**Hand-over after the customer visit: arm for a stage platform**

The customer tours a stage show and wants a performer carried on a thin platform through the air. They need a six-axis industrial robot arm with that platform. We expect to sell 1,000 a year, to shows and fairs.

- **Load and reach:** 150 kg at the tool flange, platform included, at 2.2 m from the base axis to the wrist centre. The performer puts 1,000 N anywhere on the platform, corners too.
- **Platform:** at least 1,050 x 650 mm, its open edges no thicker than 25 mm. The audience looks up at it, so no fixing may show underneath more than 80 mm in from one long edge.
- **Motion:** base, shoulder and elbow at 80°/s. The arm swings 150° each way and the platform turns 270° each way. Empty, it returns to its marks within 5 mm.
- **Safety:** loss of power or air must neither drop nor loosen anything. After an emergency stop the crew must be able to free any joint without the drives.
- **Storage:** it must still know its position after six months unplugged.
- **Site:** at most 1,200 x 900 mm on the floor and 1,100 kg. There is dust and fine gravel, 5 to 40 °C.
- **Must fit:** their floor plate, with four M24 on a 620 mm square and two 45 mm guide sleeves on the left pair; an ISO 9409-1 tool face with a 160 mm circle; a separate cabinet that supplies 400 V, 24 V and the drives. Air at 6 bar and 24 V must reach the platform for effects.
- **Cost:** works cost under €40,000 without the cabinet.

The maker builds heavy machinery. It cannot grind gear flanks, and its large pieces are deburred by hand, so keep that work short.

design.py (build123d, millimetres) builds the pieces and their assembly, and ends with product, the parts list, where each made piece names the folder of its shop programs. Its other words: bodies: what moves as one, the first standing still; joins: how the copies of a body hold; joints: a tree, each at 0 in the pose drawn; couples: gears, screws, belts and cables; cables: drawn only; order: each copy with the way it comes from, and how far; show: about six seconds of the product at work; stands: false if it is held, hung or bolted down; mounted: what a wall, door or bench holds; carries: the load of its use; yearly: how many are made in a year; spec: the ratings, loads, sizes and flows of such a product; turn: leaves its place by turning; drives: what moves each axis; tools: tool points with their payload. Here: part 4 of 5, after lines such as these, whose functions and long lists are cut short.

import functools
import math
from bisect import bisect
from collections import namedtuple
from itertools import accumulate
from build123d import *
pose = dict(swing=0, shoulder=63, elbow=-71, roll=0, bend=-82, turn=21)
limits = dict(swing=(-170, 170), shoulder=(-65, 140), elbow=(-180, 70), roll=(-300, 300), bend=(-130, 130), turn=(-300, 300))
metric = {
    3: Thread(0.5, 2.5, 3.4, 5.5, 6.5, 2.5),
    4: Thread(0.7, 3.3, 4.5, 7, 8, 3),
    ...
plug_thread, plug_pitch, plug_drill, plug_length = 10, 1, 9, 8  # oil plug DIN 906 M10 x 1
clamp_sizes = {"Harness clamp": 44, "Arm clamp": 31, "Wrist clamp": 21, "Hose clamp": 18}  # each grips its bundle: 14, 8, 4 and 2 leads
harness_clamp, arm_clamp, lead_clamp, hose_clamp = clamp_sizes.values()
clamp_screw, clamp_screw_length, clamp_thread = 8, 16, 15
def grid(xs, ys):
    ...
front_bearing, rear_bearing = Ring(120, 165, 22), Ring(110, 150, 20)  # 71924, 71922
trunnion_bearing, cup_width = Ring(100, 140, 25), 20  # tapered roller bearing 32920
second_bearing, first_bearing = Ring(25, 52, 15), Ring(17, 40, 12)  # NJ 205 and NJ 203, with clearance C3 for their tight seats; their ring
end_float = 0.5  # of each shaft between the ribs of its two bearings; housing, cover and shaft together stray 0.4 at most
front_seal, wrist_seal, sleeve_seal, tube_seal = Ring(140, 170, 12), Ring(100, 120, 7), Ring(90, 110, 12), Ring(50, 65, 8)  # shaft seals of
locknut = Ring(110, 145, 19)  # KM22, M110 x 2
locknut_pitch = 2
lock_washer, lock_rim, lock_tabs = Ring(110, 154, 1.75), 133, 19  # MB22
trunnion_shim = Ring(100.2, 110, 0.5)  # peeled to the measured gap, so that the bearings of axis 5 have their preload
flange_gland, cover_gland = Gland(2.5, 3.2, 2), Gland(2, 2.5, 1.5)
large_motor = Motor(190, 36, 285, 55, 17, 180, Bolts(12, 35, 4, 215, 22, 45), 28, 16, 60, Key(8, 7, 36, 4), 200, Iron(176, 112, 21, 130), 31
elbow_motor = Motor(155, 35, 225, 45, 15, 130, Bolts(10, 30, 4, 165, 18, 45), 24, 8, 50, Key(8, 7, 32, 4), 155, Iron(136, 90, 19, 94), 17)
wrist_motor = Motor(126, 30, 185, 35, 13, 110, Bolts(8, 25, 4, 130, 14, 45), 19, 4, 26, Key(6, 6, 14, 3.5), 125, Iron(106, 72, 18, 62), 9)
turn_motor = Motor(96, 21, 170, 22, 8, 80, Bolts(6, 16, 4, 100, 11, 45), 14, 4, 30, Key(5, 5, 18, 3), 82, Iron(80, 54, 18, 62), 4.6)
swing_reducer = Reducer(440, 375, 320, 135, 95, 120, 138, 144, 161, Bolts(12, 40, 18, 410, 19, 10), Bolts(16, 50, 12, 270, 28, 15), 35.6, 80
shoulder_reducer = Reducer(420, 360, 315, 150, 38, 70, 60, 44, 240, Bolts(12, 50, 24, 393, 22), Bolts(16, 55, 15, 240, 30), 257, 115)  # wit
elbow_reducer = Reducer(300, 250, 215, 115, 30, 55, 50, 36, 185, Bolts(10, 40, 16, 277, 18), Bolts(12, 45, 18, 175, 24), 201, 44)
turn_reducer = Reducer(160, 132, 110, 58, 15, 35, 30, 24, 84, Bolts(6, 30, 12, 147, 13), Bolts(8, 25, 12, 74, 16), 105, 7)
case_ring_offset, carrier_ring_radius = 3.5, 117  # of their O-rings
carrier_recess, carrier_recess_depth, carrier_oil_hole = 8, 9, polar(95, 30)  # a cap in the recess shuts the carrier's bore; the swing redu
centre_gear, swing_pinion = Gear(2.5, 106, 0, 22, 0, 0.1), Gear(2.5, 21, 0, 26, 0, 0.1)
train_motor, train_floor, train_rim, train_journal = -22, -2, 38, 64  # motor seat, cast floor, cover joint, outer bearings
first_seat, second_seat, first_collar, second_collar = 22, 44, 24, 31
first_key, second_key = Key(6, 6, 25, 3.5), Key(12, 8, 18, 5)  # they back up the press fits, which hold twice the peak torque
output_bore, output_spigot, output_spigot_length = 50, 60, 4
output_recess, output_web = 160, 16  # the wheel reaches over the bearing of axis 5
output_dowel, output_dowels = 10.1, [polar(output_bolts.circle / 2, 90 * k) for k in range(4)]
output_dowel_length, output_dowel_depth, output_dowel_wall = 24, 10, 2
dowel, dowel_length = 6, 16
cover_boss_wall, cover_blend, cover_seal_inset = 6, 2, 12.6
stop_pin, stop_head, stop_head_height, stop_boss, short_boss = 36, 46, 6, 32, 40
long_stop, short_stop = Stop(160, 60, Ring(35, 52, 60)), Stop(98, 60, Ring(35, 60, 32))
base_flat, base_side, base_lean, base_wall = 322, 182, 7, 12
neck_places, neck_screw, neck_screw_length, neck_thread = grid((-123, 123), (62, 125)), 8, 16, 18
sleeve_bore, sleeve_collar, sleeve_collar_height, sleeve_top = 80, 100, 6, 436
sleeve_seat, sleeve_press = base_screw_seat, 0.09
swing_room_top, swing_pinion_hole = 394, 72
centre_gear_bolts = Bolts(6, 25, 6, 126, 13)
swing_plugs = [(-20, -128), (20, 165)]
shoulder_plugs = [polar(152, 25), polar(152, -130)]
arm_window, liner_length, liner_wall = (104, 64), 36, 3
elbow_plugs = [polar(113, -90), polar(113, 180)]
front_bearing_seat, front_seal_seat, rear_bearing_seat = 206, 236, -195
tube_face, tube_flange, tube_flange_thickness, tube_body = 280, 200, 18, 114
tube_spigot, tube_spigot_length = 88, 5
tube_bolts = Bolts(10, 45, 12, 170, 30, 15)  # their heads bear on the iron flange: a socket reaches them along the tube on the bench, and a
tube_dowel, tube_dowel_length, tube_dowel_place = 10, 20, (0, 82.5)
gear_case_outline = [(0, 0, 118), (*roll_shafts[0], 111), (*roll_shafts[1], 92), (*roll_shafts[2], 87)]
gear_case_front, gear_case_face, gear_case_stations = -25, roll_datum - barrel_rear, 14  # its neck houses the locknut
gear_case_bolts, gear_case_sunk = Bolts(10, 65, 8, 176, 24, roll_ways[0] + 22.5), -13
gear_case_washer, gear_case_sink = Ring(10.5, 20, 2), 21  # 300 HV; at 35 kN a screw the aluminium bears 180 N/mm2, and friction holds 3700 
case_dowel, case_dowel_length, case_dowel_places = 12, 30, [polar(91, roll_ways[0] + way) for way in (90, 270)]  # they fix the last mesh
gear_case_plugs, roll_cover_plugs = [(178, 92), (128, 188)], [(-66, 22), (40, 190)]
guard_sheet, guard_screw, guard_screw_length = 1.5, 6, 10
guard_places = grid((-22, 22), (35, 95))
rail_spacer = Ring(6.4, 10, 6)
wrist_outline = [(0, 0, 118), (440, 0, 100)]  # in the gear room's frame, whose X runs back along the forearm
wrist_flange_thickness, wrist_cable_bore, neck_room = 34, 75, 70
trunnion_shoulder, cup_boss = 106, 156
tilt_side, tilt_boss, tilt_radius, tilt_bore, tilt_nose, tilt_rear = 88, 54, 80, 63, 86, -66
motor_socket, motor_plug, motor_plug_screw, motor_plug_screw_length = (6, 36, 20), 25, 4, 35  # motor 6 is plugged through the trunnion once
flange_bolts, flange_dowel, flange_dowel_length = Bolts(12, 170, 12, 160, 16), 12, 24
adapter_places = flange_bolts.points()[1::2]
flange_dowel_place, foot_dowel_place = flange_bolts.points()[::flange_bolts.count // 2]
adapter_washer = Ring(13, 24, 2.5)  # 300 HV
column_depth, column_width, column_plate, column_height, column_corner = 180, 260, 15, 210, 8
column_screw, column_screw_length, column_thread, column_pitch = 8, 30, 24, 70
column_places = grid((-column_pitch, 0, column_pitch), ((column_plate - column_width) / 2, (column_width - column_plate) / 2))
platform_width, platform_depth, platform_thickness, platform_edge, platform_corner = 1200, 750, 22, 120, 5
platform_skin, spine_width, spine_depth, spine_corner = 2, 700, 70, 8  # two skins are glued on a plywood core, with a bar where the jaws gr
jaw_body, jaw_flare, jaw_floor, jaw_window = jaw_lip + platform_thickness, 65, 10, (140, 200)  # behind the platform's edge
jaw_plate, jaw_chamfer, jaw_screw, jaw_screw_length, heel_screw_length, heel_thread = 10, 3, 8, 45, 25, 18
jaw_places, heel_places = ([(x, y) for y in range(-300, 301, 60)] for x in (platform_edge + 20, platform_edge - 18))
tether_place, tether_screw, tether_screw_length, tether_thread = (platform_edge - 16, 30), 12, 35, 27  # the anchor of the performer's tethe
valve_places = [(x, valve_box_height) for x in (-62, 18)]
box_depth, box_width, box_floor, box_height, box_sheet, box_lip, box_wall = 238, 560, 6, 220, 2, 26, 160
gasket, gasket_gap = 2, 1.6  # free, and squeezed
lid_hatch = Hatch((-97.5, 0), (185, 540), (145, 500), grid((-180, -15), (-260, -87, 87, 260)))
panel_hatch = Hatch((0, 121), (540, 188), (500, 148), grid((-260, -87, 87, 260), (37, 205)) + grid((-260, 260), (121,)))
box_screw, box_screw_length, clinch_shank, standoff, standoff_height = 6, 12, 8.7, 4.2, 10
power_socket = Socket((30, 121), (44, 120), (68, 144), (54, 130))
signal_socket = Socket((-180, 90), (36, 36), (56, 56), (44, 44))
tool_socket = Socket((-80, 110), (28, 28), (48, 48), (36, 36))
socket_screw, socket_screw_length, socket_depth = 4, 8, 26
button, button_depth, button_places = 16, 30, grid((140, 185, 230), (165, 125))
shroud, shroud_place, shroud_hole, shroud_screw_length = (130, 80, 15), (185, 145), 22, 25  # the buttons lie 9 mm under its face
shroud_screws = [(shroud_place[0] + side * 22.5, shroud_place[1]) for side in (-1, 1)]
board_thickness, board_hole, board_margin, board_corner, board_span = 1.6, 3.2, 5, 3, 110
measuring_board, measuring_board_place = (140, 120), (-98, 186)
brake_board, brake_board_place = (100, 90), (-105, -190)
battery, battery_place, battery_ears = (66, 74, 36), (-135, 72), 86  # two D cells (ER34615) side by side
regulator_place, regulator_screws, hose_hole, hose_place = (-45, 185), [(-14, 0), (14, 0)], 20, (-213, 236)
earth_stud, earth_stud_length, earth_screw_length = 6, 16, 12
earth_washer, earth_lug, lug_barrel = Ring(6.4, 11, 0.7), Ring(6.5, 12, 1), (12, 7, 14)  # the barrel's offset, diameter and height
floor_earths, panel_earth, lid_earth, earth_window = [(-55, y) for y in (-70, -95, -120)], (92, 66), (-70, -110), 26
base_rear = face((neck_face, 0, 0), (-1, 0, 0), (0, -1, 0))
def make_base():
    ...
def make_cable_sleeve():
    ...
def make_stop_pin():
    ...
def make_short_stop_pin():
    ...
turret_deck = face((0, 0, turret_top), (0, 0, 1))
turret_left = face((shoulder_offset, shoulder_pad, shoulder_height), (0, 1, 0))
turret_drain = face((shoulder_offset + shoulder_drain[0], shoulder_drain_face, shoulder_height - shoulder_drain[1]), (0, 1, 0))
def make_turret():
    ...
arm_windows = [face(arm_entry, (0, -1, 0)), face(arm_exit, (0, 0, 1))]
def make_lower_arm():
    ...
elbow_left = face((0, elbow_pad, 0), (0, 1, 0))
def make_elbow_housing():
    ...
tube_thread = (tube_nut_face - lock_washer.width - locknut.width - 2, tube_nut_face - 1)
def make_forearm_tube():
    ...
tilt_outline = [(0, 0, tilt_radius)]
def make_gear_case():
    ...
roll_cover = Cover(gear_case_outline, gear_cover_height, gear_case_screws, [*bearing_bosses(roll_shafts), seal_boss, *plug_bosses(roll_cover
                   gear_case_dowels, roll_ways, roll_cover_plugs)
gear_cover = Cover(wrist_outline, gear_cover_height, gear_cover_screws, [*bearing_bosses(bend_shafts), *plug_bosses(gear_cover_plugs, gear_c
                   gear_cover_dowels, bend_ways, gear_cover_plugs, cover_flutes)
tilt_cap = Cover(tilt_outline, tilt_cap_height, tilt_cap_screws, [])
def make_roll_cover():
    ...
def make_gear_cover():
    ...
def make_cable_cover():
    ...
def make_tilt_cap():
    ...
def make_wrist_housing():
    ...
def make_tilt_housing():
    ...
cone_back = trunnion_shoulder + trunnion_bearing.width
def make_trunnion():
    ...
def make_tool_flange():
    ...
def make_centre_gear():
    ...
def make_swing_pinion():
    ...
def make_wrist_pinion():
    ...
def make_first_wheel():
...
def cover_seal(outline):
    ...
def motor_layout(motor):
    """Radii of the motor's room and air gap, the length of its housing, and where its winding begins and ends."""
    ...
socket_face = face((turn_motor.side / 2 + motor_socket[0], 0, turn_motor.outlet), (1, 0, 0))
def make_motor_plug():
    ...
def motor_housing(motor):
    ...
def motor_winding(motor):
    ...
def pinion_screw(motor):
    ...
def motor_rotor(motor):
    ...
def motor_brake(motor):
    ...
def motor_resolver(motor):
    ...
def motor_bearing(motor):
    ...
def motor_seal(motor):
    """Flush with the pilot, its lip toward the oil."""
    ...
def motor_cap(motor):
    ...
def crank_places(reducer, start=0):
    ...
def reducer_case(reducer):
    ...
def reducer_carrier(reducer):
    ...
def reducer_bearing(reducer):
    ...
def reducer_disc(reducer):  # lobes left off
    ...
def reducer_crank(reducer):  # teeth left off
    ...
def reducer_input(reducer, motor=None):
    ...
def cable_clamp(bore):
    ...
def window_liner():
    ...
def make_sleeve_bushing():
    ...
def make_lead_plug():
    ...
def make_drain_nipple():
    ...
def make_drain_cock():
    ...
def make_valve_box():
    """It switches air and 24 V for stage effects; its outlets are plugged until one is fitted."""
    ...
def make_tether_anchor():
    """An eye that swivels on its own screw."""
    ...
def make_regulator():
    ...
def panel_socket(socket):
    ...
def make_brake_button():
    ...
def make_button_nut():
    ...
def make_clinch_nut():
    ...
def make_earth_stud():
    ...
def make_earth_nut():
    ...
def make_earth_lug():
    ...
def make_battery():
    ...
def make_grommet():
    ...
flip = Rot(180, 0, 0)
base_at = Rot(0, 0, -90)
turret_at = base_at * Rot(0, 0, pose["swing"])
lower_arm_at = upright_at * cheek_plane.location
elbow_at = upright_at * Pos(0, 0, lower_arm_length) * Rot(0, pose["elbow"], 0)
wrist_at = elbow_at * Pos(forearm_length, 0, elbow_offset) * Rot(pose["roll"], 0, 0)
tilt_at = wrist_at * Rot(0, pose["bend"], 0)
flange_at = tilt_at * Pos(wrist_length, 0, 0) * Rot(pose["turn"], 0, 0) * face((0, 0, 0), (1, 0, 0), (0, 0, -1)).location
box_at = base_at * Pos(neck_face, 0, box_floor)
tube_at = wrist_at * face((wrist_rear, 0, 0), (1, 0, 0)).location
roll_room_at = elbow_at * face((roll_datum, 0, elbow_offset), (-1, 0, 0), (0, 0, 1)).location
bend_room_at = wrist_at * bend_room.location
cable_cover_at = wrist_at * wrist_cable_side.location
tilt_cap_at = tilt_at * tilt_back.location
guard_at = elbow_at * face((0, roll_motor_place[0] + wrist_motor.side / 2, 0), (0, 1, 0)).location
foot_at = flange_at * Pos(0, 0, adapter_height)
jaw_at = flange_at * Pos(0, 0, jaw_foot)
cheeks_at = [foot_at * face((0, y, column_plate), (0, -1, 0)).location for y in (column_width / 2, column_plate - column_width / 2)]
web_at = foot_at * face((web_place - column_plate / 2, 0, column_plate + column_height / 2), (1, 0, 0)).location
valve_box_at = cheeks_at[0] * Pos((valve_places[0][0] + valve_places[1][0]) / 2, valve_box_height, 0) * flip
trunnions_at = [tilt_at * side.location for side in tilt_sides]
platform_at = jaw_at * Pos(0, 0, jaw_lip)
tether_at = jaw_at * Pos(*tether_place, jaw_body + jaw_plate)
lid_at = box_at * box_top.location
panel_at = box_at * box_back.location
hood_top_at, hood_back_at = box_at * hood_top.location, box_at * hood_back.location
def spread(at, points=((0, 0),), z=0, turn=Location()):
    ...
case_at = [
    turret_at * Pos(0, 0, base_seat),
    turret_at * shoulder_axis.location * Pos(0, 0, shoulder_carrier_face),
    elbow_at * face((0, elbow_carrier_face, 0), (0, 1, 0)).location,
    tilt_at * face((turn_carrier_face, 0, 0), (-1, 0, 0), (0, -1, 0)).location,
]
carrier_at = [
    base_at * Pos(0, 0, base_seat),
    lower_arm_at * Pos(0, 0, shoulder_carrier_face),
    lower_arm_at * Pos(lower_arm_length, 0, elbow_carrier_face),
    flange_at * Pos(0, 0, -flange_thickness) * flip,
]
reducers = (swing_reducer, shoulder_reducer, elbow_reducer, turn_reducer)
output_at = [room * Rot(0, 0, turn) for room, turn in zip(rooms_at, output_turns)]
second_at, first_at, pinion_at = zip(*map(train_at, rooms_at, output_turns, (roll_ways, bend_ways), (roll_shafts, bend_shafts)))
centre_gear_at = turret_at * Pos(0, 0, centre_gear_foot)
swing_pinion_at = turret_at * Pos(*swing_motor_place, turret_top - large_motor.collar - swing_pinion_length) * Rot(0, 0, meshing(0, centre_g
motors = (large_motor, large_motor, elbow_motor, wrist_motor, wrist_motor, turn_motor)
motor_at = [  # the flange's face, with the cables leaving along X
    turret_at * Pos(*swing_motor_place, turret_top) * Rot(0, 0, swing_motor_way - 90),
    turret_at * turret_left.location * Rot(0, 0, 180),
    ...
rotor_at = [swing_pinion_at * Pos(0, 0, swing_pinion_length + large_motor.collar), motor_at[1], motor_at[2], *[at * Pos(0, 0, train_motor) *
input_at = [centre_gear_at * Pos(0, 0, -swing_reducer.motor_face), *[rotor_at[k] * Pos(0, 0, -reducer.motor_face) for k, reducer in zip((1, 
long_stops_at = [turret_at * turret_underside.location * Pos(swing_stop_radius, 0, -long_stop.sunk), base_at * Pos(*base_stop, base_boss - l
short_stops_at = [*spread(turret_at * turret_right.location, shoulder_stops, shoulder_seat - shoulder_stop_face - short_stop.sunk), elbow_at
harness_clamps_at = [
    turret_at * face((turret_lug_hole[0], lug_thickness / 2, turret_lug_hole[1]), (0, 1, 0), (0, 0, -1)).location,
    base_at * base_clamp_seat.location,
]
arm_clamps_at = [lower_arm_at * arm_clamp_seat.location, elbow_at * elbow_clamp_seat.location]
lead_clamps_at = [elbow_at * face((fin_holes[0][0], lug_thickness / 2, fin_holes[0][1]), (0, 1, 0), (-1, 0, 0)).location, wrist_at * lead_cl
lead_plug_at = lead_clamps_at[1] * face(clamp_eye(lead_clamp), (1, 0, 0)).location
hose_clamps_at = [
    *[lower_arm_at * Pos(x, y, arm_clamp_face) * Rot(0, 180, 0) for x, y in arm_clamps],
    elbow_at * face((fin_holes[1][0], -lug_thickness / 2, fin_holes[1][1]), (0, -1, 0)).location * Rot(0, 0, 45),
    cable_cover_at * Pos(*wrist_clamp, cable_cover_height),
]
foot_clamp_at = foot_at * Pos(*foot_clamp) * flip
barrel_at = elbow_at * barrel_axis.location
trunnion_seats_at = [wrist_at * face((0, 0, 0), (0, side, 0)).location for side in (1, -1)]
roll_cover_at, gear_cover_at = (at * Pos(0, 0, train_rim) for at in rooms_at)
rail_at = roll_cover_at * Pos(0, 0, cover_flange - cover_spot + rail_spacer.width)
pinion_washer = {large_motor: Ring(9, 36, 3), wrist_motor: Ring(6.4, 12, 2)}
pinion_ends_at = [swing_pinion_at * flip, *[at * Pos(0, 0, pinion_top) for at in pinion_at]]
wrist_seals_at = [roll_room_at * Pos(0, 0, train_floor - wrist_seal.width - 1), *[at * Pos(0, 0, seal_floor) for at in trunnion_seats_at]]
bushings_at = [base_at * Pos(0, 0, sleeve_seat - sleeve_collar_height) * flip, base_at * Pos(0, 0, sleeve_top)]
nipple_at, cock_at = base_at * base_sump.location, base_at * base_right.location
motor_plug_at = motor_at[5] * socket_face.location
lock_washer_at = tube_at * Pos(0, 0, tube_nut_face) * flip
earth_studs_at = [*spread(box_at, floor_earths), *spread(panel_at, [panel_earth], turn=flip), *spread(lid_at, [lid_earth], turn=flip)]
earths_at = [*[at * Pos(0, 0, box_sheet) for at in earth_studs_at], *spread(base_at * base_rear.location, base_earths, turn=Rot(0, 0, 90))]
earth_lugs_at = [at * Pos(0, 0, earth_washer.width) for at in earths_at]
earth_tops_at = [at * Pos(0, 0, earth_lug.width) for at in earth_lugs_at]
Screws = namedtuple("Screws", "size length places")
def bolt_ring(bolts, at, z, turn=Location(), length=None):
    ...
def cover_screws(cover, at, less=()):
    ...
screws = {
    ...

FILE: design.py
    "Tilt cap screw": cover_screws(tilt_cap, tilt_cap_at),
    "Adapter screw": Screws(flange_bolts.size, flange_bolts.length, spread(foot_at, adapter_places, column_plate + adapter_washer.width)),
    "Cheek screw": Screws(column_screw, column_screw_length, spread(foot_at, column_places, 0, flip)),
    "Web screw": Screws(column_screw, column_screw_length, spread(cheeks_at[0], cheek_holes, 0, flip) + spread(cheeks_at[1], cheek_holes, column_plate)),
    "Valve box screw": Screws(column_screw, 25, spread(cheeks_at[0], valve_places, column_plate)),
    "Lower jaw screw": Screws(column_screw, column_screw_length, spread(jaw_at, column_places, jaw_floor)),
    "Clamp screw": Screws(clamp_screw, clamp_screw_length, [at * Pos(0, 0, 4) for at in harness_clamps_at + hose_clamps_at + arm_clamps_at + lead_clamps_at + [foot_clamp_at]]),
    "Housing screw": Screws(neck_screw, neck_screw_length, spread(base_at * base_rear.location, neck_places, box_sheet)),
    "Board screw": Screws(3, 6, spread(box_at, standoff_places, standoff_height + board_thickness)),
    "Socket screw": Screws(socket_screw, socket_screw_length, spread(panel_at, [hole for socket in sockets for hole in socket_holes(socket)])),
    "Regulator screw": Screws(box_screw, box_screw_length, spread(lid_at * Pos(*regulator_place), regulator_screws, -box_sheet, flip)),
    "Motor plug screw": Screws(motor_plug_screw, motor_plug_screw_length, spread(motor_plug_at, z=motor_plug)),
    "Earth screw": Screws(earth_stud, earth_screw_length, earth_tops_at[len(earth_studs_at):]),
}
button_screws = {
    "Guard screw": Screws(guard_screw, guard_screw_length, spread(guard_at, [(x, -z) for x, z in guard_holes], guard_sheet)),
    "Plate screw": Screws(box_screw, box_screw_length, spread(lid_at, lid_hatch.screws) + spread(panel_at, panel_hatch.screws)),
    "Button guard screw": Screws(box_screw, shroud_screw_length, spread(panel_at, shroud_screws, shroud[2])),
}
countersunk_screws = {
    "Upper jaw screw": Screws(jaw_screw, jaw_screw_length, spread(jaw_at, jaw_places, jaw_body + jaw_plate)),
    "Jaw heel screw": Screws(jaw_screw, heel_screw_length, spread(jaw_at, heel_places, jaw_body + jaw_plate)),
}
hexagon_bolts = {"Tube screw": bolt_ring(tube_bolts, tube_at, -tube_flange_thickness, flip)}
screw_kinds = {name: kind for names, kind in ((screws, ("ISO4762", cap_screw)), (button_screws, ("ISO7380", button_screw)), (countersunk_screws, ("ISO10642", countersunk_screw)),
                                              (hexagon_bolts, ("ISO4017", hexagon_bolt))) for name in names}
screws |= button_screws | countersunk_screws | hexagon_bolts
oil_plugs_at = [
    *spread(turret_at * turret_deck.location, swing_plugs, -19),
    *spread(turret_at * turret_left.location, shoulder_plugs, -33),
    *spread(elbow_at * elbow_left.location, [(x, -z) for x, z in elbow_plugs], -11),
    *spread(roll_room_at, gear_case_plugs, gear_case_front, flip),
    *spread(roll_cover_at, roll_cover.plugs, roll_cover.height),
    *spread(gear_cover_at, gear_cover.plugs, gear_cover.height),
    turret_at * turret_drain.location,
]
clinch_nuts_at = [place for at, holes in ((hood_top_at, lid_hatch.screws), (hood_back_at, panel_hatch.screws), (panel_at, shroud_screws)) for place in spread(at, holes, -box_sheet, flip)]
cover_dowels_at = [at for cover, place in ((roll_cover, roll_cover_at), (gear_cover, gear_cover_at)) for at in spread(place, cover.dowels, -dowel_length / 2)]


def fitted(name):
    """The screws of one job, each in its place."""
    return [at * screw_kinds[name][1](*screws[name][:2]) for at in screws[name].places]


def in_motors(which, part, z=(0,), frames=motor_at):
    return [frames[k] * Pos(0, 0, height) * part(motors[k]) for k in which for height in z]


def motor_bearings(which):
    _, _, housing, start, _ = motor_layout(motors[which[0]])
    return in_motors(which, motor_bearing, (start - 14, housing - 10))


def motor_rings(which):
    return [motor_at[k] * o_ring(motor_ring_radius(motors[k])) for k in which]


def case_ring(k):
    return case_at[k] * Pos(0, 0, reducers[k].seat) * flip * o_ring(case_ring_radius(reducers[k]))


def carrier_cap(k):
    return carrier_at[k] * ring(reducers[k].bore + carrier_recess, 1, carrier_recess_depth, lead=0.5)


def damper(stop):
    neck = stop.length - stop_head_height
    return ring(stop.damper.outer, neck - stop.damper.width, neck, stop.damper.bore, 3)


def main_bearings(k):
    return [case_at[k] * Pos(0, 0, share * reducers[k].length) * reducer_bearing(reducers[k]) for share in (0.16, 0.7)]


def discs(k):
    return [carrier_at[k] * Pos(0, 0, share * reducers[k].length) * reducer_disc(reducers[k]) for share in (0.31, 0.51)]


def cranks(k):
    return [at * reducer_crank(reducers[k]) for at in spread(carrier_at[k], crank_places(reducers[k]))]


def shaft_bearings(shafts, size, which):
    return [at * place * roller_bearing(size)[which] for at in shafts for place in (flip, Pos(0, 0, train_journal + end_float * which))]


def washer(size):
    return ring(size.outer, 0, size.width, size.bore)


if __name__ == "__main__":
    output_wheel_piece, long_pin, short_pin, trunnion_piece, cheek_piece = make_output_wheel(), make_stop_pin(), make_short_stop_pin(), make_trunnion(), make_column_cheek()
    first_shaft, first_wheel_piece, second_shaft, second_wheel_piece, wrist_pinion_piece = make_first_shaft(), make_first_wheel(), make_second_shaft(), make_second_wheel(), make_wrist_pinion()
    oil_plug, clinch_nut, brake_button, button_nut = make_oil_plug(), make_clinch_nut(), make_brake_button(), make_button_nut()
    bushing, liner, skin = make_sleeve_bushing(), window_liner(), make_platform_skin()
    earth_stud_piece, earth_lug_piece, earth_nut = make_earth_stud(), make_earth_lug(), make_earth_nut()
    assembly = Compound(children=[
        base_at * make_base(),  # Base-1
        base_at * Pos(0, 0, sleeve_seat) * make_cable_sleeve(),  # Cable sleeve-1
        *[at * bushing for at in bushings_at],  # Sleeve bushing
        nipple_at * make_drain_nipple(),  # Drain nipple-1
        cock_at * make_drain_cock(),  # Drain cock-1
        turret_at * make_turret(),  # Turret-1
        turret_at * Pos(0, 0, swing_room_top + 1 + sleeve_seal.width) * flip * lip_seal(sleeve_seal),  # Sleeve seal-1
        centre_gear_at * make_centre_gear(),  # Centre gear-1
        swing_pinion_at * make_swing_pinion(),  # Swing pinion-1
        pinion_ends_at[0] * washer(pinion_washer[large_motor]),  # Swing pinion washer-1
        lower_arm_at * make_lower_arm(),  # Lower arm-1
        *[lower_arm_at * window.location * liner for window in arm_windows],  # Window liner
        *[at * long_pin for at in long_stops_at],  # Stop pin
        long_stops_at[0] * damper(long_stop),  # Damper-1
        *[at * short_pin for at in short_stops_at],  # Short stop pin
        *[at * damper(short_stop) for at in short_stops_at],  # Short damper
        elbow_at * make_elbow_housing(),  # Elbow housing-1
        tube_at * make_forearm_tube(),  # Forearm tube-1
        barrel_at * Pos(0, 0, front_bearing_seat) * bearing_rings(front_bearing)[0],  # Front bearing inner ring-1
        barrel_at * Pos(0, 0, front_bearing_seat) * bearing_rings(front_bearing)[1],  # Front bearing outer ring-1
        barrel_at * Pos(0, 0, rear_bearing_seat) * flip * bearing_rings(rear_bearing)[0],  # Rear bearing inner ring-1
        barrel_at * Pos(0, 0, rear_bearing_seat) * flip * bearing_rings(rear_bearing)[1],  # Rear bearing outer ring-1
        barrel_at * Pos(0, 0, front_seal_seat + front_seal.width) * flip * lip_seal(front_seal),  # Front seal-1
        lock_washer_at * make_lock_washer(),  # Lock washer-1
        lock_washer_at * Pos(0, 0, lock_washer.width) * make_locknut(),  # Locknut-1
        roll_room_at * make_gear_case(),  # Gear case-1
        *[at * dowel_pin(case_dowel, case_dowel_length) for at in spread(roll_room_at, case_dowel_places, gear_case_face - case_dowel_length / 2)],  # Gear case dowel
        *[at * washer(gear_case_washer) for at in spread(roll_room_at, gear_case_bolts.points(), gear_case_sunk)],  # Gear case washer
        roll_cover_at * make_roll_cover(),  # Roll cover-1
        roll_cover_at * cover_seal(gear_case_outline),  # Roll cover seal-1
        roll_room_at * make_cable_tube(),  # Cable tube-1
        roll_cover_at * Pos(0, 0, roll_cover.height - 1) * flip * lip_seal(tube_seal),  # Tube seal-1
        *[at * lip_seal(wrist_seal) for at in wrist_seals_at],  # Wrist seal
        guard_at * make_motor_guard(),  # Motor guard-1
        rail_at * make_cable_rail(),  # Cable rail-1
        *[at * ring(rail_spacer.outer, -rail_spacer.width, 0, rail_spacer.bore) for at in spread(rail_at, rail_feet)],  # Rail spacer
        *[at * output_wheel_piece for at in output_at],  # Output wheel
        *[at * spring_dowel() for at in spread(output_at[0], output_dowels, output_web - output_dowel_depth)],  # Roll dowel
        *[at * spring_dowel() for at in spread(output_at[1], output_dowels, output_web - output_dowel_depth)],  # Bend dowel
        *[at * spring_dowel() for at in spread(trunnions_at[0], output_dowels, -output_dowel_depth)],  # Trunnion dowel
        *[at * second_shaft for at in second_at],  # Second shaft
        *[at * second_wheel_piece for at in second_at],  # Second wheel
        *[at * key_plane(second_seat, second_key, second_key_place).location * parallel_key(second_key) for at in second_at],  # Second key
        *shaft_bearings(second_at, second_bearing, 0),  # Second bearing inner ring
        *shaft_bearings(second_at, second_bearing, 1),  # Second bearing outer ring
        *[at * first_shaft for at in first_at],  # First shaft
        *[at * first_wheel_piece for at in first_at],  # First wheel
        *[at * key_plane(first_seat, first_key, first_key_place).location * parallel_key(first_key) for at in first_at],  # First key
        *shaft_bearings(first_at, first_bearing, 0),  # First bearing inner ring
        *shaft_bearings(first_at, first_bearing, 1),  # First bearing outer ring
        *[at * wrist_pinion_piece for at in pinion_at],  # Wrist pinion
        *[at * washer(pinion_washer[wrist_motor]) for at in pinion_ends_at[1:]],  # Wrist pinion washer
        wrist_at * make_wrist_housing(),  # Wrist housing-1
        tube_at * Pos(*tube_dowel_place, -tube_dowel_length / 2) * dowel_pin(tube_dowel, tube_dowel_length),  # Tube dowel-1
        tube_at * ring(wrist_cable_bore, tube_spigot_length + 3, wrist_flange_thickness - 1, lead_clamp, 1),  # Neck seal-1
        lead_plug_at * make_lead_plug(),  # Lead plug-1
        gear_cover_at * make_gear_cover(),  # Gear cover-1
        cable_cover_at * make_cable_cover(),  # Cable cover-1
        *[at * cover_seal(wrist_outline) for at in (gear_cover_at, cable_cover_at)],  # Wrist cover seal
        *[at * dowel_pin(dowel, dowel_length) for at in cover_dowels_at],  # Cover dowel
        bend_room_at * ring(output_bore, output_top - 9, output_top - 1, lead=0.5),  # Sealing cap-1
        *[at * trunnion_piece for at in trunnions_at],  # Trunnion
        trunnion_seats_at[0] * Pos(0, 0, cone_back) * washer(trunnion_shim),  # Trunnion shim-1
        trunnion_seats_at[1] * Pos(0, 0, cone_back) * make_grease_ring(),  # Grease ring-1
        *[at * Pos(0, 0, trunnion_shoulder) * tapered_bearing(trunnion_bearing)[0] for at in trunnion_seats_at],  # Trunnion bearing inner ring
        *[at * Pos(0, 0, trunnion_shoulder) * tapered_bearing(trunnion_bearing)[1] for at in trunnion_seats_at],  # Trunnion bearing outer ring
        tilt_at * make_tilt_housing(),  # Tilt housing-1
        tilt_cap_at * make_tilt_cap(),  # Tilt cap-1
        tilt_cap_at * o_ring(tilt_radius - cover_seal_inset, cover_gland),  # Tilt cap seal-1
        flange_at * make_tool_flange(),  # Tool flange-1
        *in_motors((0, 1), motor_housing),  # Large motor housing
        *in_motors((0, 1), motor_winding),  # Large motor stator
        *in_motors((0, 1), motor_rotor, frames=rotor_at),  # Large motor rotor
        *motor_bearings((0, 1)),  # Large motor bearing
        *in_motors((0, 1), motor_seal),  # Large motor seal
        *in_motors((0, 1), motor_brake),  # Large motor brake
        *in_motors((0, 1), motor_resolver),  # Large motor resolver
        *in_motors((0, 1), motor_cap),  # Large motor cap
        *motor_rings((0, 1)),  # Large motor O-ring
        *in_motors((2,), motor_housing),  # Elbow motor housing
        *in_motors((2,), motor_winding),  # Elbow motor stator
        *in_motors((2,), motor_rotor, frames=rotor_at),  # Elbow motor rotor
        *motor_bearings((2,)),  # Elbow motor bearing
        *in_motors((2,), motor_seal),  # Elbow motor seal
        *in_motors((2,), motor_brake),  # Elbow motor brake
        *in_motors((2,), motor_resolver),  # Elbow motor resolver
        *in_motors((2,), motor_cap),  # Elbow motor cap
        *motor_rings((2,)),  # Elbow motor O-ring
        *in_motors((3, 4), motor_housing),  # Wrist motor housing
        *in_motors((3, 4), motor_winding),  # Wrist motor stator
        *in_motors((3, 4), motor_rotor, frames=rotor_at),  # Wrist motor rotor
        *motor_bearings((3, 4)),  # Wrist motor bearing
        *in_motors((3, 4), motor_seal),  # Wrist motor seal
        *in_motors((3, 4), motor_brake),  # Wrist motor brake
        *in_motors((3, 4), motor_resolver),  # Wrist motor resolver
        *in_motors((3, 4), motor_cap),  # Wrist motor cap
        *motor_rings((3, 4)),  # Wrist motor O-ring
        *in_motors((5,), motor_housing),  # Turn motor housing
        *in_motors((5,), motor_winding),  # Turn motor stator
        *in_motors((5,), motor_rotor, frames=rotor_at),  # Turn motor rotor
        *motor_bearings((5,)),  # Turn motor bearing
        *in_motors((5,), motor_seal),  # Turn motor seal
        *in_motors((5,), motor_brake),  # Turn motor brake
        *in_motors((5,), motor_resolver),  # Turn motor resolver
        *in_motors((5,), motor_cap),  # Turn motor cap
        *motor_rings((5,)),  # Turn motor O-ring
        motor_plug_at * make_motor_plug(),  # Motor plug-1
        case_at[0] * reducer_case(swing_reducer),  # Swing reducer case-1
        carrier_at[0] * reducer_carrier(swing_reducer),  # Swing reducer carrier-1
        input_at[0] * reducer_input(swing_reducer),  # Swing reducer input-1
        case_ring(0),  # Swing case O-ring-1
        carrier_at[0] * o_ring(carrier_ring_radius),  # Swing carrier O-ring-1
        *main_bearings(0),  # Swing reducer bearing
        *discs(0),  # Swing reducer disc
        *cranks(0),  # Swing reducer crank
        case_at[1] * reducer_case(shoulder_reducer),  # Shoulder reducer case-1
        carrier_at[1] * reducer_carrier(shoulder_reducer),  # Shoulder reducer carrier-1
        input_at[1] * reducer_input(shoulder_reducer, large_motor),  # Shoulder reducer input-1
        carrier_cap(1),  # Shoulder end cap-1
        case_ring(1),  # Shoulder case O-ring-1
        *main_bearings(1),  # Shoulder reducer bearing
        *discs(1),  # Shoulder reducer disc
        *cranks(1),  # Shoulder reducer crank
        case_at[2] * reducer_case(elbow_reducer),  # Elbow reducer case-1
        carrier_at[2] * reducer_carrier(elbow_reducer),  # Elbow reducer carrier-1
        input_at[2] * reducer_input(elbow_reducer, elbow_motor),  # Elbow reducer input-1
        carrier_cap(2),  # Elbow end cap-1
        case_ring(2),  # Elbow case O-ring-1
        *main_bearings(2),  # Elbow reducer bearing
        *discs(2),  # Elbow reducer disc
        *cranks(2),  # Elbow reducer crank
        case_at[3] * reducer_case(turn_reducer),  # Turn reducer case-1
        carrier_at[3] * reducer_carrier(turn_reducer),  # Turn reducer carrier-1
        input_at[3] * reducer_input(turn_reducer, turn_motor),  # Turn reducer input-1
        carrier_cap(3),  # Turn end cap-1
        *main_bearings(3),  # Turn reducer bearing
        *discs(3),  # Turn reducer disc
        *cranks(3),  # Turn reducer crank
        *[at * oil_plug for at in oil_plugs_at],  # Oil plug
        *[at * cable_clamp(harness_clamp) for at in harness_clamps_at],  # Harness clamp
        *[at * cable_clamp(hose_clamp) for at in hose_clamps_at + [foot_clamp_at]],  # Hose clamp
        *[at * cable_clamp(arm_clamp) for at in arm_clamps_at],  # Arm clamp
        *[at * cable_clamp(lead_clamp) for at in lead_clamps_at],  # Wrist clamp
        box_at * make_connector_housing(),  # Connector housing-1
        box_at * make_housing_hood(),  # Housing hood-1
        hood_back_at * Pos(0, 0, gasket) * make_plate_gasket(),  # Plate gasket-1
        panel_at * make_connector_plate(),  # Connector plate-1
        panel_at * make_button_guard(),  # Button guard-1
        hood_top_at * Pos(0, 0, gasket) * make_lid_gasket(),  # Lid gasket-1
        lid_at * make_housing_lid(),  # Housing lid-1
        *[at * clinch_nut for at in clinch_nuts_at],  # Clinch nut
        *[at * ring(standoff, 0, standoff_height, 3) for at in spread(box_at, standoff_places)],  # Standoff
        box_at * Pos(*measuring_board_place, standoff_height) * make_measuring_board(),  # Measuring board-1
        box_at * Pos(*brake_board_place, standoff_height) * make_brake_board(),  # Brake board-1
        box_at * Pos(*battery_place, standoff_height) * make_battery(),  # Battery-1

        panel_at * Pos(*power_socket.place, -box_sheet) * panel_socket(power_socket),  # Power socket-1
        panel_at * Pos(*signal_socket.place, -box_sheet) * panel_socket(signal_socket),  # Signal socket-1
        panel_at * Pos(*tool_socket.place, -box_sheet) * panel_socket(tool_socket),  # Tool socket-1
        *[at * brake_button for at in spread(panel_at, button_places)],  # Brake button
        *[at * button_nut for at in spread(panel_at, button_places, -box_sheet, flip)],  # Button nut
        lid_at * Pos(*regulator_place) * make_regulator(),  # Regulator-1
        hood_top_at * Pos(*hose_place) * make_grommet(),  # Grommet-1
        *[at * earth_stud_piece for at in earth_studs_at],  # Earth stud
        *[at * washer(earth_washer) for at in earths_at],  # Earth washer
        *[at * earth_lug_piece for at in earth_lugs_at],  # Earth lug
        *[at * earth_nut for at in earth_tops_at[:len(earth_studs_at)]],  # Earth nut
        flange_at * make_adapter(),  # Adapter-1
        flange_at * Pos(*flange_dowel_place, -flange_dowel_length / 2) * dowel_pin(flange_dowel, flange_dowel_length),  # Flange dowel-1
        foot_at * Pos(*foot_dowel_place, -flange_dowel_length / 2) * dowel_pin(flange_dowel, flange_dowel_length),  # Foot dowel-1
        foot_at * make_column_foot(),  # Column foot-1
        *[at * washer(adapter_washer) for at in spread(foot_at, adapter_places, column_plate)],  # Adapter washer
        *[at * cheek_piece for at in cheeks_at],  # Column cheek
        web_at * make_column_web(),  # Column web-1
        valve_box_at * make_valve_box(),  # Valve box-1
        jaw_at * make_lower_jaw(),  # Lower jaw-1
        platform_at * Pos(0, 0, platform_skin) * make_platform(),  # Platform-1
        platform_at * Pos(0, 0, platform_skin) * make_platform_spine(),  # Platform spine-1
        *[platform_at * at * skin for at in (Pos(0, 0, platform_skin) * flip, Pos(0, 0, platform_thickness - platform_skin))],  # Platform skin
        jaw_at * Pos(0, 0, jaw_body) * make_upper_jaw(),  # Upper jaw-1
        tether_at * make_tether_anchor(),  # Tether anchor-1
        *fitted("Swing case screw"),  # Swing case screw
        *fitted("Swing carrier screw"),  # Swing carrier screw
        *fitted("Centre gear screw"),  # Centre gear screw
        *fitted("Swing pinion screw"),  # Swing pinion screw
        *fitted("Swing motor screw"),  # Swing motor screw
        *fitted("Shoulder case screw"),  # Shoulder case screw
        *fitted("Shoulder carrier screw"),  # Shoulder carrier screw
        *fitted("Shoulder motor screw"),  # Shoulder motor screw
        *fitted("Elbow case screw"),  # Elbow case screw
        *fitted("Elbow carrier screw"),  # Elbow carrier screw
        *fitted("Elbow motor screw"),  # Elbow motor screw
        *fitted("Stop screw"),  # Stop screw
        *fitted("Gear case screw"),  # Gear case screw
        *fitted("Roll motor screw"),  # Roll motor screw
        *fitted("Roll wheel screw"),  # Roll wheel screw
        *fitted("Roll cover screw"),  # Roll cover screw
        *fitted("Wrist pinion screw"),  # Wrist pinion screw
        *fitted("Tube screw"),  # Tube screw
        *fitted("Bend motor screw"),  # Bend motor screw
        *fitted("Bend wheel screw"),  # Bend wheel screw
        *fitted("Trunnion screw"),  # Trunnion screw
        *fitted("Gear cover screw"),  # Gear cover screw
        *fitted("Cable cover screw"),  # Cable cover screw
        *fitted("Turn case screw"),  # Turn case screw
        *fitted("Turn carrier screw"),  # Turn carrier screw
        *fitted("Turn motor screw"),  # Turn motor screw
        *fitted("Tilt cap screw"),  # Tilt cap screw
        *fitted("Adapter screw"),  # Adapter screw
        *fitted("Cheek screw"),  # Cheek screw
        *fitted("Web screw"),  # Web screw
        *fitted("Valve box screw"),  # Valve box screw
        *fitted("Lower jaw screw"),  # Lower jaw screw
        *fitted("Upper jaw screw"),  # Upper jaw screw
        *fitted("Clamp screw"),  # Clamp screw
        *fitted("Housing screw"),  # Housing screw
        *fitted("Board screw"),  # Board screw
        *fitted("Socket screw"),  # Socket screw
        *fitted("Regulator screw"),  # Regulator screw
        *fitted("Shoulder input screw"),  # Shoulder input screw
        *fitted("Elbow input screw"),  # Elbow input screw
        *fitted("Turn input screw"),  # Turn input screw
        *fitted("Rail screw"),  # Rail screw
        *fitted("Motor plug screw"),  # Motor plug screw
        *fitted("Earth screw"),  # Earth screw
        *fitted("Guard screw"),  # Guard screw
        *fitted("Plate screw"),  # Plate screw
        *fitted("Button guard screw"),  # Button guard screw
        *fitted("Jaw heel screw"),  # Jaw heel screw
    ])


# ================================================================ the product
def spot(at, *point):
    return [round(v, 3) for v in (at * Pos(*point)).position]


def way(at, *direction):
    return [round(v, 6) for v in ((at * Pos(*direction)).position - at.position).normalized()]


def copies(name, *numbers):
    return [f"{name}-{k}" for k in numbers or range(1, len(screws[name].places) + 1 if name in screws else 2)]


def each(*names):
    return [copy for name in names for copy in copies(name)]


def span(name, first, last):
    return copies(name, *range(first, last + 1))


white, iron, alloy, gear_steel, pin_steel = "#eceeec paint", "ductile iron", "aluminium A356", "case-hardening steel 16MnCr5", "alloy steel 42CrMo4"
made = {
    "Base": (iron, white), "Turret": (iron, white), "Lower arm": (iron, white), "Elbow housing": (iron, white), "Forearm tube": (iron, white), "Tilt housing": (iron, "#4a4c50 paint"),
    "Wrist housing": (alloy, white), "Gear case": (alloy, white), "Roll cover": (alloy, white), "Gear cover": (alloy, white), "Cable cover": (alloy, white), "Tilt cap": (alloy, "#4a4c50 paint"),
    **{name: (gear_steel, "steel") for name in ("Centre gear", "Swing pinion", "Wrist pinion", "First wheel", "First shaft", "Second wheel", "Second shaft", "Output wheel")},
    "Trunnion": ("steel C45", "blackened steel"), "Stop pin": (pin_steel, "zinc steel"), "Tool flange": ("steel C45", "blackened steel"),
    "Cable sleeve": ("structural steel S355", "blackened steel"), "Cable tube": ("structural steel S355", "blackened steel"),
    "Connector housing": ("steel DC01", white), "Connector plate": ("steel DC01", white), "Motor guard": ("steel DC01", white),
    "Measuring board": ("FR4", "green plastic"), "Brake board": ("FR4", "green plastic"),
    "Adapter": ("aluminium 6061-T6", "aluminium"), "Column foot": ("aluminium 6061-T6", "aluminium"), "Column cheek": ("aluminium 6061-T6", "aluminium"), "Column web": ("aluminium 6061-T6", "black paint"),
    "Lower jaw": ("aluminium 6061-T6", "black paint"), "Upper jaw": ("aluminium 6061-T6", "black paint"), "Platform": ("plywood", "#1c1c1f paint"),
    "Short stop pin": ("steel C45", "zinc steel"), "Housing lid": ("steel DC01", white),
    "Platform skin": ("aluminium 6061-T6", "#1c1c1f paint"), "Platform spine": ("aluminium 6061-T6", "aluminium"),
    "Housing hood": ("steel DC01", white), "Lid gasket": ("rubber", "black rubber"), "Plate gasket": ("rubber", "black rubber"), "Button guard": ("aluminium 6061-T6", "aluminium"),
    "Cable rail": ("steel DC01", white),
}
pieces = {name: {"folder": name.lower().replace(" ", "_"), "material": material, "finish": finish} for name, (material, finish) in made.items()}


def buy(name, sold_as, finish="steel", material="steel", **more):
    pieces[name] = {"bought": sold_as, "finish": finish, "material": material, **more}


def thread(size, start, end, male=False, pitch=None):
    return {"male": male, "d": size, "pitch": pitch or metric[size].pitch, "from": list(start), "to": list(end)}


def tapped(size, points, z0, z1):
    return [thread(size, (x, y, z0), (x, y, z1)) for x, y in points]


pieces["Forearm tube"]["threads"] = [thread(locknut.bore, (0, 0, tube_thread[0]), (0, 0, tube_thread[1]), True, locknut_pitch)]
pieces.update({name: {"bought": f"{screw_kinds[name][0]} M{size}x{length}"} for name, (size, length, _) in screws.items()})
pieces.update({name: {"bought": sold_as} for name, sold_as in {
    "Clinch nut": "CLINCH M6", "Standoff": "STANDOFF M3x10", "Earth stud": f"STUD M{earth_stud}x{earth_stud_length}", "Earth nut": f"ISO4032 M{earth_stud}",
    "Gear case washer": f"ISO7089 M{gear_case_bolts.size}", "Gear case dowel": f"ISO2338 {case_dowel}x{case_dowel_length}",
    "Cover dowel": f"ISO2338 {dowel}x{dowel_length}", "Tube dowel": f"ISO2338 {tube_dowel}x{tube_dowel_length}", "Flange dowel": f"ISO2338 {flange_dowel}x{flange_dowel_length}",
    "Foot dowel": f"ISO2338 {flange_dowel}x{flange_dowel_length}", "Adapter washer": f"ISO7089 M{flange_bolts.size}"}.items()})


def buy_o_ring(name, length, gland):
    buy(name, f"O-ring {length / math.pi - gland.cord:.0f} x {gland.cord}", "black rubber", "rubber NBR")


motor_kinds = {"Large motor": large_motor, "Elbow motor": elbow_motor, "Wrist motor": wrist_motor, "Turn motor": turn_motor}
motor_ratings = {large_motor: (38, 95, 1500), elbow_motor: (19, 55, 2000), wrist_motor: (8, 22, 3000), turn_motor: (4.5, 13, 3000)}  # rated and peak N m, rated rpm
brake_torques = {large_motor: 50, elbow_motor: 28, wrist_motor: 16, turn_motor: 10}  # N m that each brake holds
torque_constant = 1.6  # N m/A; the windings induce 97 V for 1000 rpm, so 400 V takes them to 4000 rpm
motor_parts = {"housing": (0.32, "#8b9096 paint", "aluminium"), "stator": (0.33, "copper", "steel"), "rotor": (0.18, "steel", "steel"), "bearing": (0.005, "steel", "steel"),
               "brake": (0.09, "blackened steel", "steel"), "resolver": (0.01, "brass", "steel"), "cap": (0.06, white, "aluminium"), "seal": (0.0004, "black rubber", "rubber FKM")}
for kind, motor in motor_kinds.items():
    rated, peak, rpm = motor_ratings[motor]
    sold_as = (f"AC servo motor 400 V {rated * rpm / 9550:.1f} kW, {rated} N m at {rpm} rpm, peak {peak} N m at {peak / torque_constant:.0f} A, 4000 rpm at most, "
               f"with resolver, thermistor, shaft seal and 24 V brake for {brake_torques[motor]} N m")
    for part, (share, finish, material) in motor_parts.items():
        buy(f"{kind} {part}", sold_as, finish, material, grams=round(1000 * share * motor.kg))
    pieces[f"{kind} rotor"]["threads"] = tapped(pinion_screw(motor), [(0, 0)], -motor.reach, 2.5 * pinion_screw(motor) - motor.reach)
    buy_o_ring(f"{kind} O-ring", math.tau * motor_ring_radius(motor), flange_gland)
pieces["Wrist motor housing"]["threads"] = [thread(guard_screw, (x, -wrist_motor.side / 2, z), (x, 12 - wrist_motor.side / 2, z)) for x, z in guard_places]
pieces["Turn motor housing"]["threads"] = [thread(motor_plug_screw, socket_face.origin, socket_face.offset(-12).origin)]

reducer_kinds = dict(zip(("Swing reducer", "Shoulder reducer", "Elbow reducer", "Turn reducer"), reducers))
reducer_parts = {"case": 0.28, "carrier": 0.3, "input": 0, "bearing": 0, "disc": 0.07, "crank": 0}  # shares of the mass; 0: as drawn, in steel
reducer_ratings = (3136, 8200, 3700, 410)  # N m; they bear 2.5 times that while speeding up
tilting_moments = (20580, 15000, 7050, 1660)  # N m on their main bearings, and twice that in an emergency stop
for (kind, reducer), rated, moment in zip(reducer_kinds.items(), reducer_ratings, tilting_moments):
    for part, share in reducer_parts.items():
        finish = white if (part, reducer) in (("case", swing_reducer), ("case", shoulder_reducer)) else "blackened steel" if part == "case" else "steel"
        buy(f"{kind} {part}", f"cycloidal reducer {reducer.outer} mm, ratio {reducer.ratio}, {rated} N m, sealed, with main bearings for {moment} N m", finish,
            **({"grams": round(1000 * share * reducer.kg)} if share else {}))
    pieces[f"{kind} carrier"]["threads"] = tapped(reducer.carrier_bolts.size, [(x, -y) for x, y in reducer.carrier_bolts.points()], 0, reducer.carrier_bolts.depth)
pieces["Swing reducer input"]["threads"] = tapped(centre_gear_bolts.size, centre_gear_bolts.points(), swing_reducer.motor_face, swing_reducer.motor_face - centre_gear_bolts.depth)
pieces["Turn reducer case"]["threads"] = tapped(turn_motor.bolts.size, turn_motor.bolts.points(), turn_reducer.motor_face, turn_reducer.motor_face - turn_motor.bolts.depth)

for kind, sold_as in {"Front bearing": "angular contact ball bearing 71924, 120 x 165 x 22", "Rear bearing": "angular contact ball bearing 71922, 110 x 150 x 20",
                      "Trunnion bearing": "tapered roller bearing 32920, 100 x 140 x 25", "Second bearing": "cylindrical roller bearing NJ 205 E C3, 25 x 52 x 15",
                      "First bearing": "cylindrical roller bearing NJ 203 E C3, 17 x 40 x 12"}.items():
    for part in ("inner ring", "outer ring"):
        buy(f"{kind} {part}", sold_as)
for name, size in {"Sleeve seal": sleeve_seal, "Front seal": front_seal, "Wrist seal": wrist_seal, "Tube seal": tube_seal}.items():
    buy(name, f"radial shaft seal DIN 3760 {size.bore} x {size.outer} x {size.width}", "black rubber", "rubber NBR")
for name, key in {"First key": first_key, "Second key": second_key}.items():
    buy(name, f"parallel key DIN 6885 A {key.width} x {key.height} x {key.length}")
for name, size in {"Swing pinion washer": pinion_washer[large_motor], "Wrist pinion washer": pinion_washer[wrist_motor]}.items():
    buy(name, f"hardened washer {size.bore} x {size.outer} x {size.width}", "zinc steel")
for name, radius in {"Swing carrier": carrier_ring_radius, "Swing case": case_ring_radius(swing_reducer), "Shoulder case": case_ring_radius(shoulder_reducer), "Elbow case": case_ring_radius(elbow_reducer)}.items():
    buy_o_ring(f"{name} O-ring", math.tau * radius, flange_gland)
for name, outline in {"Roll cover seal": gear_case_outline, "Wrist cover seal": wrist_outline, "Tilt cap seal": tilt_outline}.items():
    buy_o_ring(name, seal_path(outline).length, cover_gland)
for name, size in {"Damper": long_stop.damper, "Short damper": short_stop.damper}.items():
    buy(name, f"polyurethane buffer sleeve {size.bore} x {size.outer} x {size.width}", "#3a3a3a rubber", "TPU")
buy("Rail spacer", f"spacer sleeve {rail_spacer.bore} x {rail_spacer.outer} x {rail_spacer.width}", "zinc steel")
buy("Trunnion shim", "laminated shim ring 100 x 110 x 0.5")
buy("Grease ring", "steel sealing ring, outer sealing (Nilos AV), for a 32920", "zinc steel")
for name in ("Roll dowel", "Bend dowel", "Trunnion dowel"):
    buy(name, f"slotted spring pin ISO 8752 10 x {output_dowel_length}", "blackened steel", "spring steel")
buy("Lock washer", "lock washer MB22, DIN 5406")
buy("Earth washer", "serrated lock washer DIN 6798 A 6.4", "zinc steel")
buy("Earth lug", "crimp cable lug 10 mm2, M6, angled", "tin", "copper")
buy("Motor plug", "keyed motor plug with a jack screw, 8 poles 16 A and 6 signal poles with screen", "black plastic", "PA6", grams=40)
for name, d in {"Sealing cap": output_bore, **{kind.replace("reducer", "end cap"): reducer.bore + carrier_recess for kind, reducer in list(reducer_kinds.items())[1:]}}.items():
    buy(name, f"sealing end cap {d} x 8", "black rubber", "rubber NBR")
buy("Locknut", "locknut KM22, M110 x 2", threads=[thread(locknut.bore, (0, 0, 0), (0, 0, locknut.width), pitch=locknut_pitch)])
buy("Oil plug", "taper plug DIN 906 M10 x 1", "zinc steel", threads=[thread(plug_thread, (0, 0, 0), (0, 0, -plug_length), True, plug_pitch)])
buy("Drain nipple", "hose nipple 8, M10 x 1 taper", "brass", "brass", threads=[thread(plug_thread, (0, 0, 0), (0, 0, -plug_length), True, plug_pitch)])
buy("Drain cock", "oil drain valve with cap and hose nipple 8, M10 x 1 taper", "brass", "brass", threads=[thread(plug_thread, (0, 0, 0), (0, 0, 2 - base_wall), True, plug_pitch)])
for name, bore in clamp_sizes.items():
    buy(name, f"cushioned cable clamp {bore}", "zinc steel", grams=20 + bore)
buy("Sleeve bushing", f"bell-mouth bushing for a {sleeve_bore} mm bore", "black plastic", "PA6")
buy("Window liner", f"oval cable grommet {arm_window[0]} x {arm_window[1]} x {liner_length}", "black rubber", "rubber EPDM")
buy("Neck seal", f"split cable seal {wrist_cable_bore}, for a bundle of {lead_clamp}", "black rubber", "rubber EPDM")
buy("Lead plug", "keyed in-line motor connector, 8 poles 16 A and 6 signal poles", "aluminium", "aluminium", grams=90)
buy("Grommet", "grommet 11 x 20", "black rubber", "rubber EPDM")
buy("Battery", "lithium battery pack 7.2 V 17 Ah, with fuse and keyed plug", "blue plastic", "ABS", grams=230)
for name, socket, sold_as in zip(("Power socket", "Signal socket", "Tool socket"), sockets, ("modular panel connector 500 V, 6 poles 70 A and 26 poles 40 A", "circular panel connector, 12 poles", "circular panel connector, 8 poles")):
    buy(name, sold_as, "aluminium", "aluminium", grams=round(0.05 * socket.flange[0] * socket.flange[1]), threads=tapped(socket_screw, grid(*[(-p / 2, p / 2) for p in socket.screws]), 0, -8))
buy("Brake button", "panel push button 16 mm, 24 V 3 A", "black plastic", "PA6", grams=12, threads=[thread(button, (0, 0, 0), (0, 0, -14), True, 1)])
buy("Button nut", "panel nut M16 x 1", "zinc steel", threads=[thread(button, (0, 0, 0), (0, 0, 4), pitch=1)])
buy("Regulator", "air filter regulator G1/4 with gauge", white, "aluminium", grams=450, threads=tapped(box_screw, regulator_screws, 0, 13))
buy("Tether anchor", f"swivel anchor eye for one person, EN 795 type A, M{tether_screw} x {tether_screw_length}", "zinc steel",
    threads=[thread(tether_screw, (0, 0, -jaw_plate), (0, 0, -tether_screw_length), True)])
buy("Valve box", "valve and signal box 24 V", white, "aluminium", grams=700, threads=tapped(column_screw, [(side * (valve_places[1][0] - valve_places[0][0]) / 2, 0) for side in (-1, 1)], 0, 14))

axis_motors = [("Large motor", 1), ("Large motor", 2), ("Elbow motor", 1), ("Wrist motor", 1), ("Wrist motor", 2), ("Turn motor", 1)]


def of_motor(k, part):
    return f"{axis_motors[k][0]} {part}-{axis_motors[k][1]}"


def motor_fixed(k):
    kind, n = axis_motors[k]
    return [of_motor(k, part) for part in ("housing", "stator", "brake", "resolver", "cap", "seal")] + span(f"{kind} bearing", 2 * n - 1, 2 * n)


def reducer_fixed(kind):
    return [f"{kind} case-1", *span(f"{kind} bearing", 1, 2)]


def reducer_turning(kind):
    return [f"{kind} carrier-1", *span(f"{kind} disc", 1, 2), *span(f"{kind} crank", 1, 3)]


def rings(kind, n):
    return [f"{kind} bearing inner ring-{n}", f"{kind} bearing outer ring-{n}"]


def train_fixed(n):
    return [f"{kind} bearing outer ring-{k}" for kind in ("First", "Second") for k in (2 * n - 1, 2 * n)] + [
        *span("Cover dowel", 2 * n - 1, 2 * n), *motor_fixed(n + 2), of_motor(n + 2, "O-ring")]


gear_case_dowels_fitted, gear_case_washers = span("Gear case dowel", 1, 2), span("Gear case washer", 1, gear_case_bolts.count)
adapter_washers = span("Adapter washer", 1, len(adapter_places))
stop_kits = [["Stop pin-1", "Damper-1"], ["Stop pin-2"], *[[f"Short stop pin-{n}", f"Short damper-{n}"] for n in (1, 2, 3)]]


def stop(n):
    return [*stop_kits[n - 1], f"Stop screw-{n}"]


bodies = {
    "base": ["Base-1"],
    "turret": [*each("Turret", "Sleeve seal", "Swing case screw", "Swing motor screw", "Shoulder case screw", "Shoulder motor screw", "Swing case O-ring", "Shoulder case O-ring"),
               *reducer_fixed("Swing reducer"), *reducer_fixed("Shoulder reducer"),
               *motor_fixed(0), *motor_fixed(1), *span("Large motor O-ring", 1, 2), *stop(1), *stop(3), *stop(4), *copies("Oil plug", 1, 2, 3, 4, 13), "Harness clamp-1", "Clamp screw-1"],
    "lower arm": [*each("Lower arm", "Shoulder carrier screw", "Elbow carrier screw", "Shoulder end cap", "Elbow end cap", "Arm clamp"), *reducer_turning("Shoulder reducer"),
                  *reducer_turning("Elbow reducer"), *span("Window liner", 1, 2), *span("Hose clamp", 1, 2), *copies("Clamp screw", 3, 4, 7)],
    "upper arm": [*each("Elbow housing", "Elbow case screw", "Elbow motor screw", "Elbow motor O-ring", "Front bearing outer ring", "Rear bearing outer ring", "Front seal", "Wrist seal", "Tube seal", "Gear case",
                        "Gear case screw", "Roll motor screw", "Roll cover", "Roll cover screw", "Roll cover seal", "Elbow case O-ring", "Motor guard", "Guard screw", "Cable rail", "Rail screw"),
                  *span("Rail spacer", 1, 2), *gear_case_dowels_fitted, *gear_case_washers, *reducer_fixed("Elbow reducer"), *motor_fixed(2), *train_fixed(1), *stop(5), *span("Oil plug", 5, 10), "Arm clamp-2", "Wrist clamp-1", "Hose clamp-3", *copies("Clamp screw", 5, 8, 9)],
    "wrist": [*each("Wrist housing", "Forearm tube", "Tube screw", "Tube dowel", "Front bearing inner ring", "Rear bearing inner ring", "Locknut", "Lock washer", "Output wheel", "Roll wheel screw", "Cable tube", "Bend motor screw",
                    "Gear cover", "Gear cover screw", "Cable cover", "Cable cover screw", "Neck seal", "Lead plug"), *train_fixed(2), *span("Trunnion bearing outer ring", 1, 2), *span("Wrist seal", 2, 3), *span("Wrist cover seal", 1, 2),
              *span("Roll dowel", 1, 4), *span("Oil plug", 11, 12), "Hose clamp-4", "Wrist clamp-2", *copies("Clamp screw", 6, 10)],
    "tilt": [*each("Tilt housing", "Tilt cap", "Tilt cap seal", "Tilt cap screw", "Trunnion screw", "Bend wheel screw", "Sealing cap", "Turn case screw", "Turn motor screw", "Turn motor O-ring"), "Output wheel-2", *span("Trunnion", 1, 2),
             *span("Bend dowel", 1, 4), *span("Trunnion dowel", 1, 4), *each("Trunnion shim", "Grease ring", "Motor plug", "Motor plug screw"), *span("Trunnion bearing inner ring", 1, 2), *reducer_fixed("Turn reducer"), *motor_fixed(5)],
    "flange": [*each("Tool flange", "Turn carrier screw", "Adapter", "Adapter screw", "Flange dowel", "Foot dowel", "Column foot", "Cheek screw", "Column web", "Web screw",
                     "Valve box", "Valve box screw", "Lower jaw", "Lower jaw screw", "Platform", "Platform spine", "Upper jaw", "Upper jaw screw", "Jaw heel screw", "Tether anchor", "Turn end cap"),
               *adapter_washers, "Hose clamp-5", "Clamp screw-11", *span("Column cheek", 1, 2), *span("Platform skin", 1, 2), *reducer_turning("Turn reducer")],
    "centre gear": each("Centre gear", "Centre gear screw", "Swing reducer input"),
    "swing rotor": [of_motor(0, "rotor"), *each("Swing pinion", "Swing pinion washer", "Swing pinion screw")],
    "shoulder rotor": [of_motor(1, "rotor"), "Shoulder reducer input-1", "Shoulder input screw-1"],
    "elbow rotor": [of_motor(2, "rotor"), "Elbow reducer input-1", "Elbow input screw-1"],
    "turn rotor": [of_motor(5, "rotor"), "Turn reducer input-1", "Turn input screw-1"],
}


def hinge(name, parent, child, at, axis=(0, 0, 1)):
    joint = {"name": name, "type": "hinge", "on": parent, "moves": child, "at": spot(at, 0, 0, 0), "axis": way(at, *axis)}
    return {**joint, "range": [end - pose[name] for end in limits[name]]} if name in limits else joint


def geared(follows, drive, wheel, pinion, between):
    return {"follows": follows, "drive": drive, "ratio": -wheel.teeth / pinion.teeth, "between": between}


joints = [
    hinge("swing", "base", "turret", case_at[0]),
    hinge("shoulder", "turret", "lower arm", case_at[1]),
    hinge("elbow", "lower arm", "upper arm", case_at[2]),
    hinge("roll", "upper arm", "wrist", barrel_at),
    hinge("bend", "wrist", "tilt", wrist_at, (0, 1, 0)),
    hinge("turn", "tilt", "flange", case_at[3], (0, 0, -1)),
    hinge("centre gear", "turret", "centre gear", centre_gear_at),
    *[hinge(f"{axis} rotor", parent, f"{axis} rotor", rotor_at[k]) for k, axis, parent in ((0, "swing", "turret"), (1, "shoulder", "turret"), (2, "elbow", "upper arm"), (5, "turn", "tilt"))],
]
couples = [
    {"follows": follows, "drive": kind.split()[0].lower(), "ratio": reducer.ratio, "between": [f"{kind} input-1", f"{kind} crank-1"], "unit": True}
    for follows, (kind, reducer) in zip(("centre gear", "shoulder rotor", "elbow rotor", "turn rotor"), reducer_kinds.items())
] + [geared("swing rotor", "centre gear", centre_gear, swing_pinion, ["Swing pinion-1", "Centre gear-1"])]
lid_count, panel_count = len(lid_hatch.screws), len(lid_hatch.screws) + len(panel_hatch.screws)
lid_nuts, panel_nuts, shroud_nuts = span("Clinch nut", 1, lid_count), span("Clinch nut", lid_count + 1, panel_count), span("Clinch nut", panel_count + 1, len(clinch_nuts_at))
# Shaft seals, sealing caps, bushings, dowels and clinch parts are drawn at their nominal sizes; their oversize is their maker's
pressed = [
    ("Cable sleeve-1", "Base-1"), ("Sleeve seal-1", "Turret-1"), ("Front seal-1", "Elbow housing-1"), ("Wrist seal-1", "Gear case-1"), ("Tube seal-1", "Roll cover-1"), ("Cable tube-1", "Output wheel-1"),
    ("Sealing cap-1", "Output wheel-2"), ("Tube dowel-1", "Forearm tube-1"), ("Flange dowel-1", "Tool flange-1"), ("Front bearing inner ring-1", "Forearm tube-1"),
    *[(f"{kind} bearing outer ring-1", "Elbow housing-1") for kind in ("Front", "Rear")], ("Rear bearing inner ring-1", "Forearm tube-1"),
    *[(pin, "Gear case-1") for pin in gear_case_dowels_fitted], ("Foot dowel-1", "Adapter-1"),
    *zip(span("Earth stud", 1, len(earth_studs_at)), ["Connector housing-1"] * len(floor_earths) + ["Connector plate-1", "Housing lid-1"]),
    *[(kit[1], kit[0]) for kit in stop_kits if len(kit) > 1],
    *[(f"{axis} end cap-1", f"{axis} reducer carrier-1") for axis in ("Shoulder", "Elbow", "Turn")],
    *[(bushing, "Cable sleeve-1") for bushing in span("Sleeve bushing", 1, 2)], ("Neck seal-1", "Wrist housing-1"),
    *[(pin, part) for kind, parts in (("Roll", ("Forearm tube-1", "Output wheel-1")), ("Bend", ("Trunnion-1", "Output wheel-2")), ("Trunnion", ("Tilt housing-1", "Trunnion-1")))
      for pin in span(f"{kind} dowel", 1, 4) for part in parts],
    *[(nut, "Housing hood-1") for nut in lid_nuts + panel_nuts], *[(nut, "Connector plate-1") for nut in shroud_nuts],
    *[(post, "Connector housing-1") for post in span("Standoff", 1, len(standoff_places))],
]
glued = [*[(skin, core) for skin in span("Platform skin", 1, 2) for core in each("Platform", "Platform spine")], *[(liner, "Lower arm-1") for liner in span("Window liner", 1, 2)]]
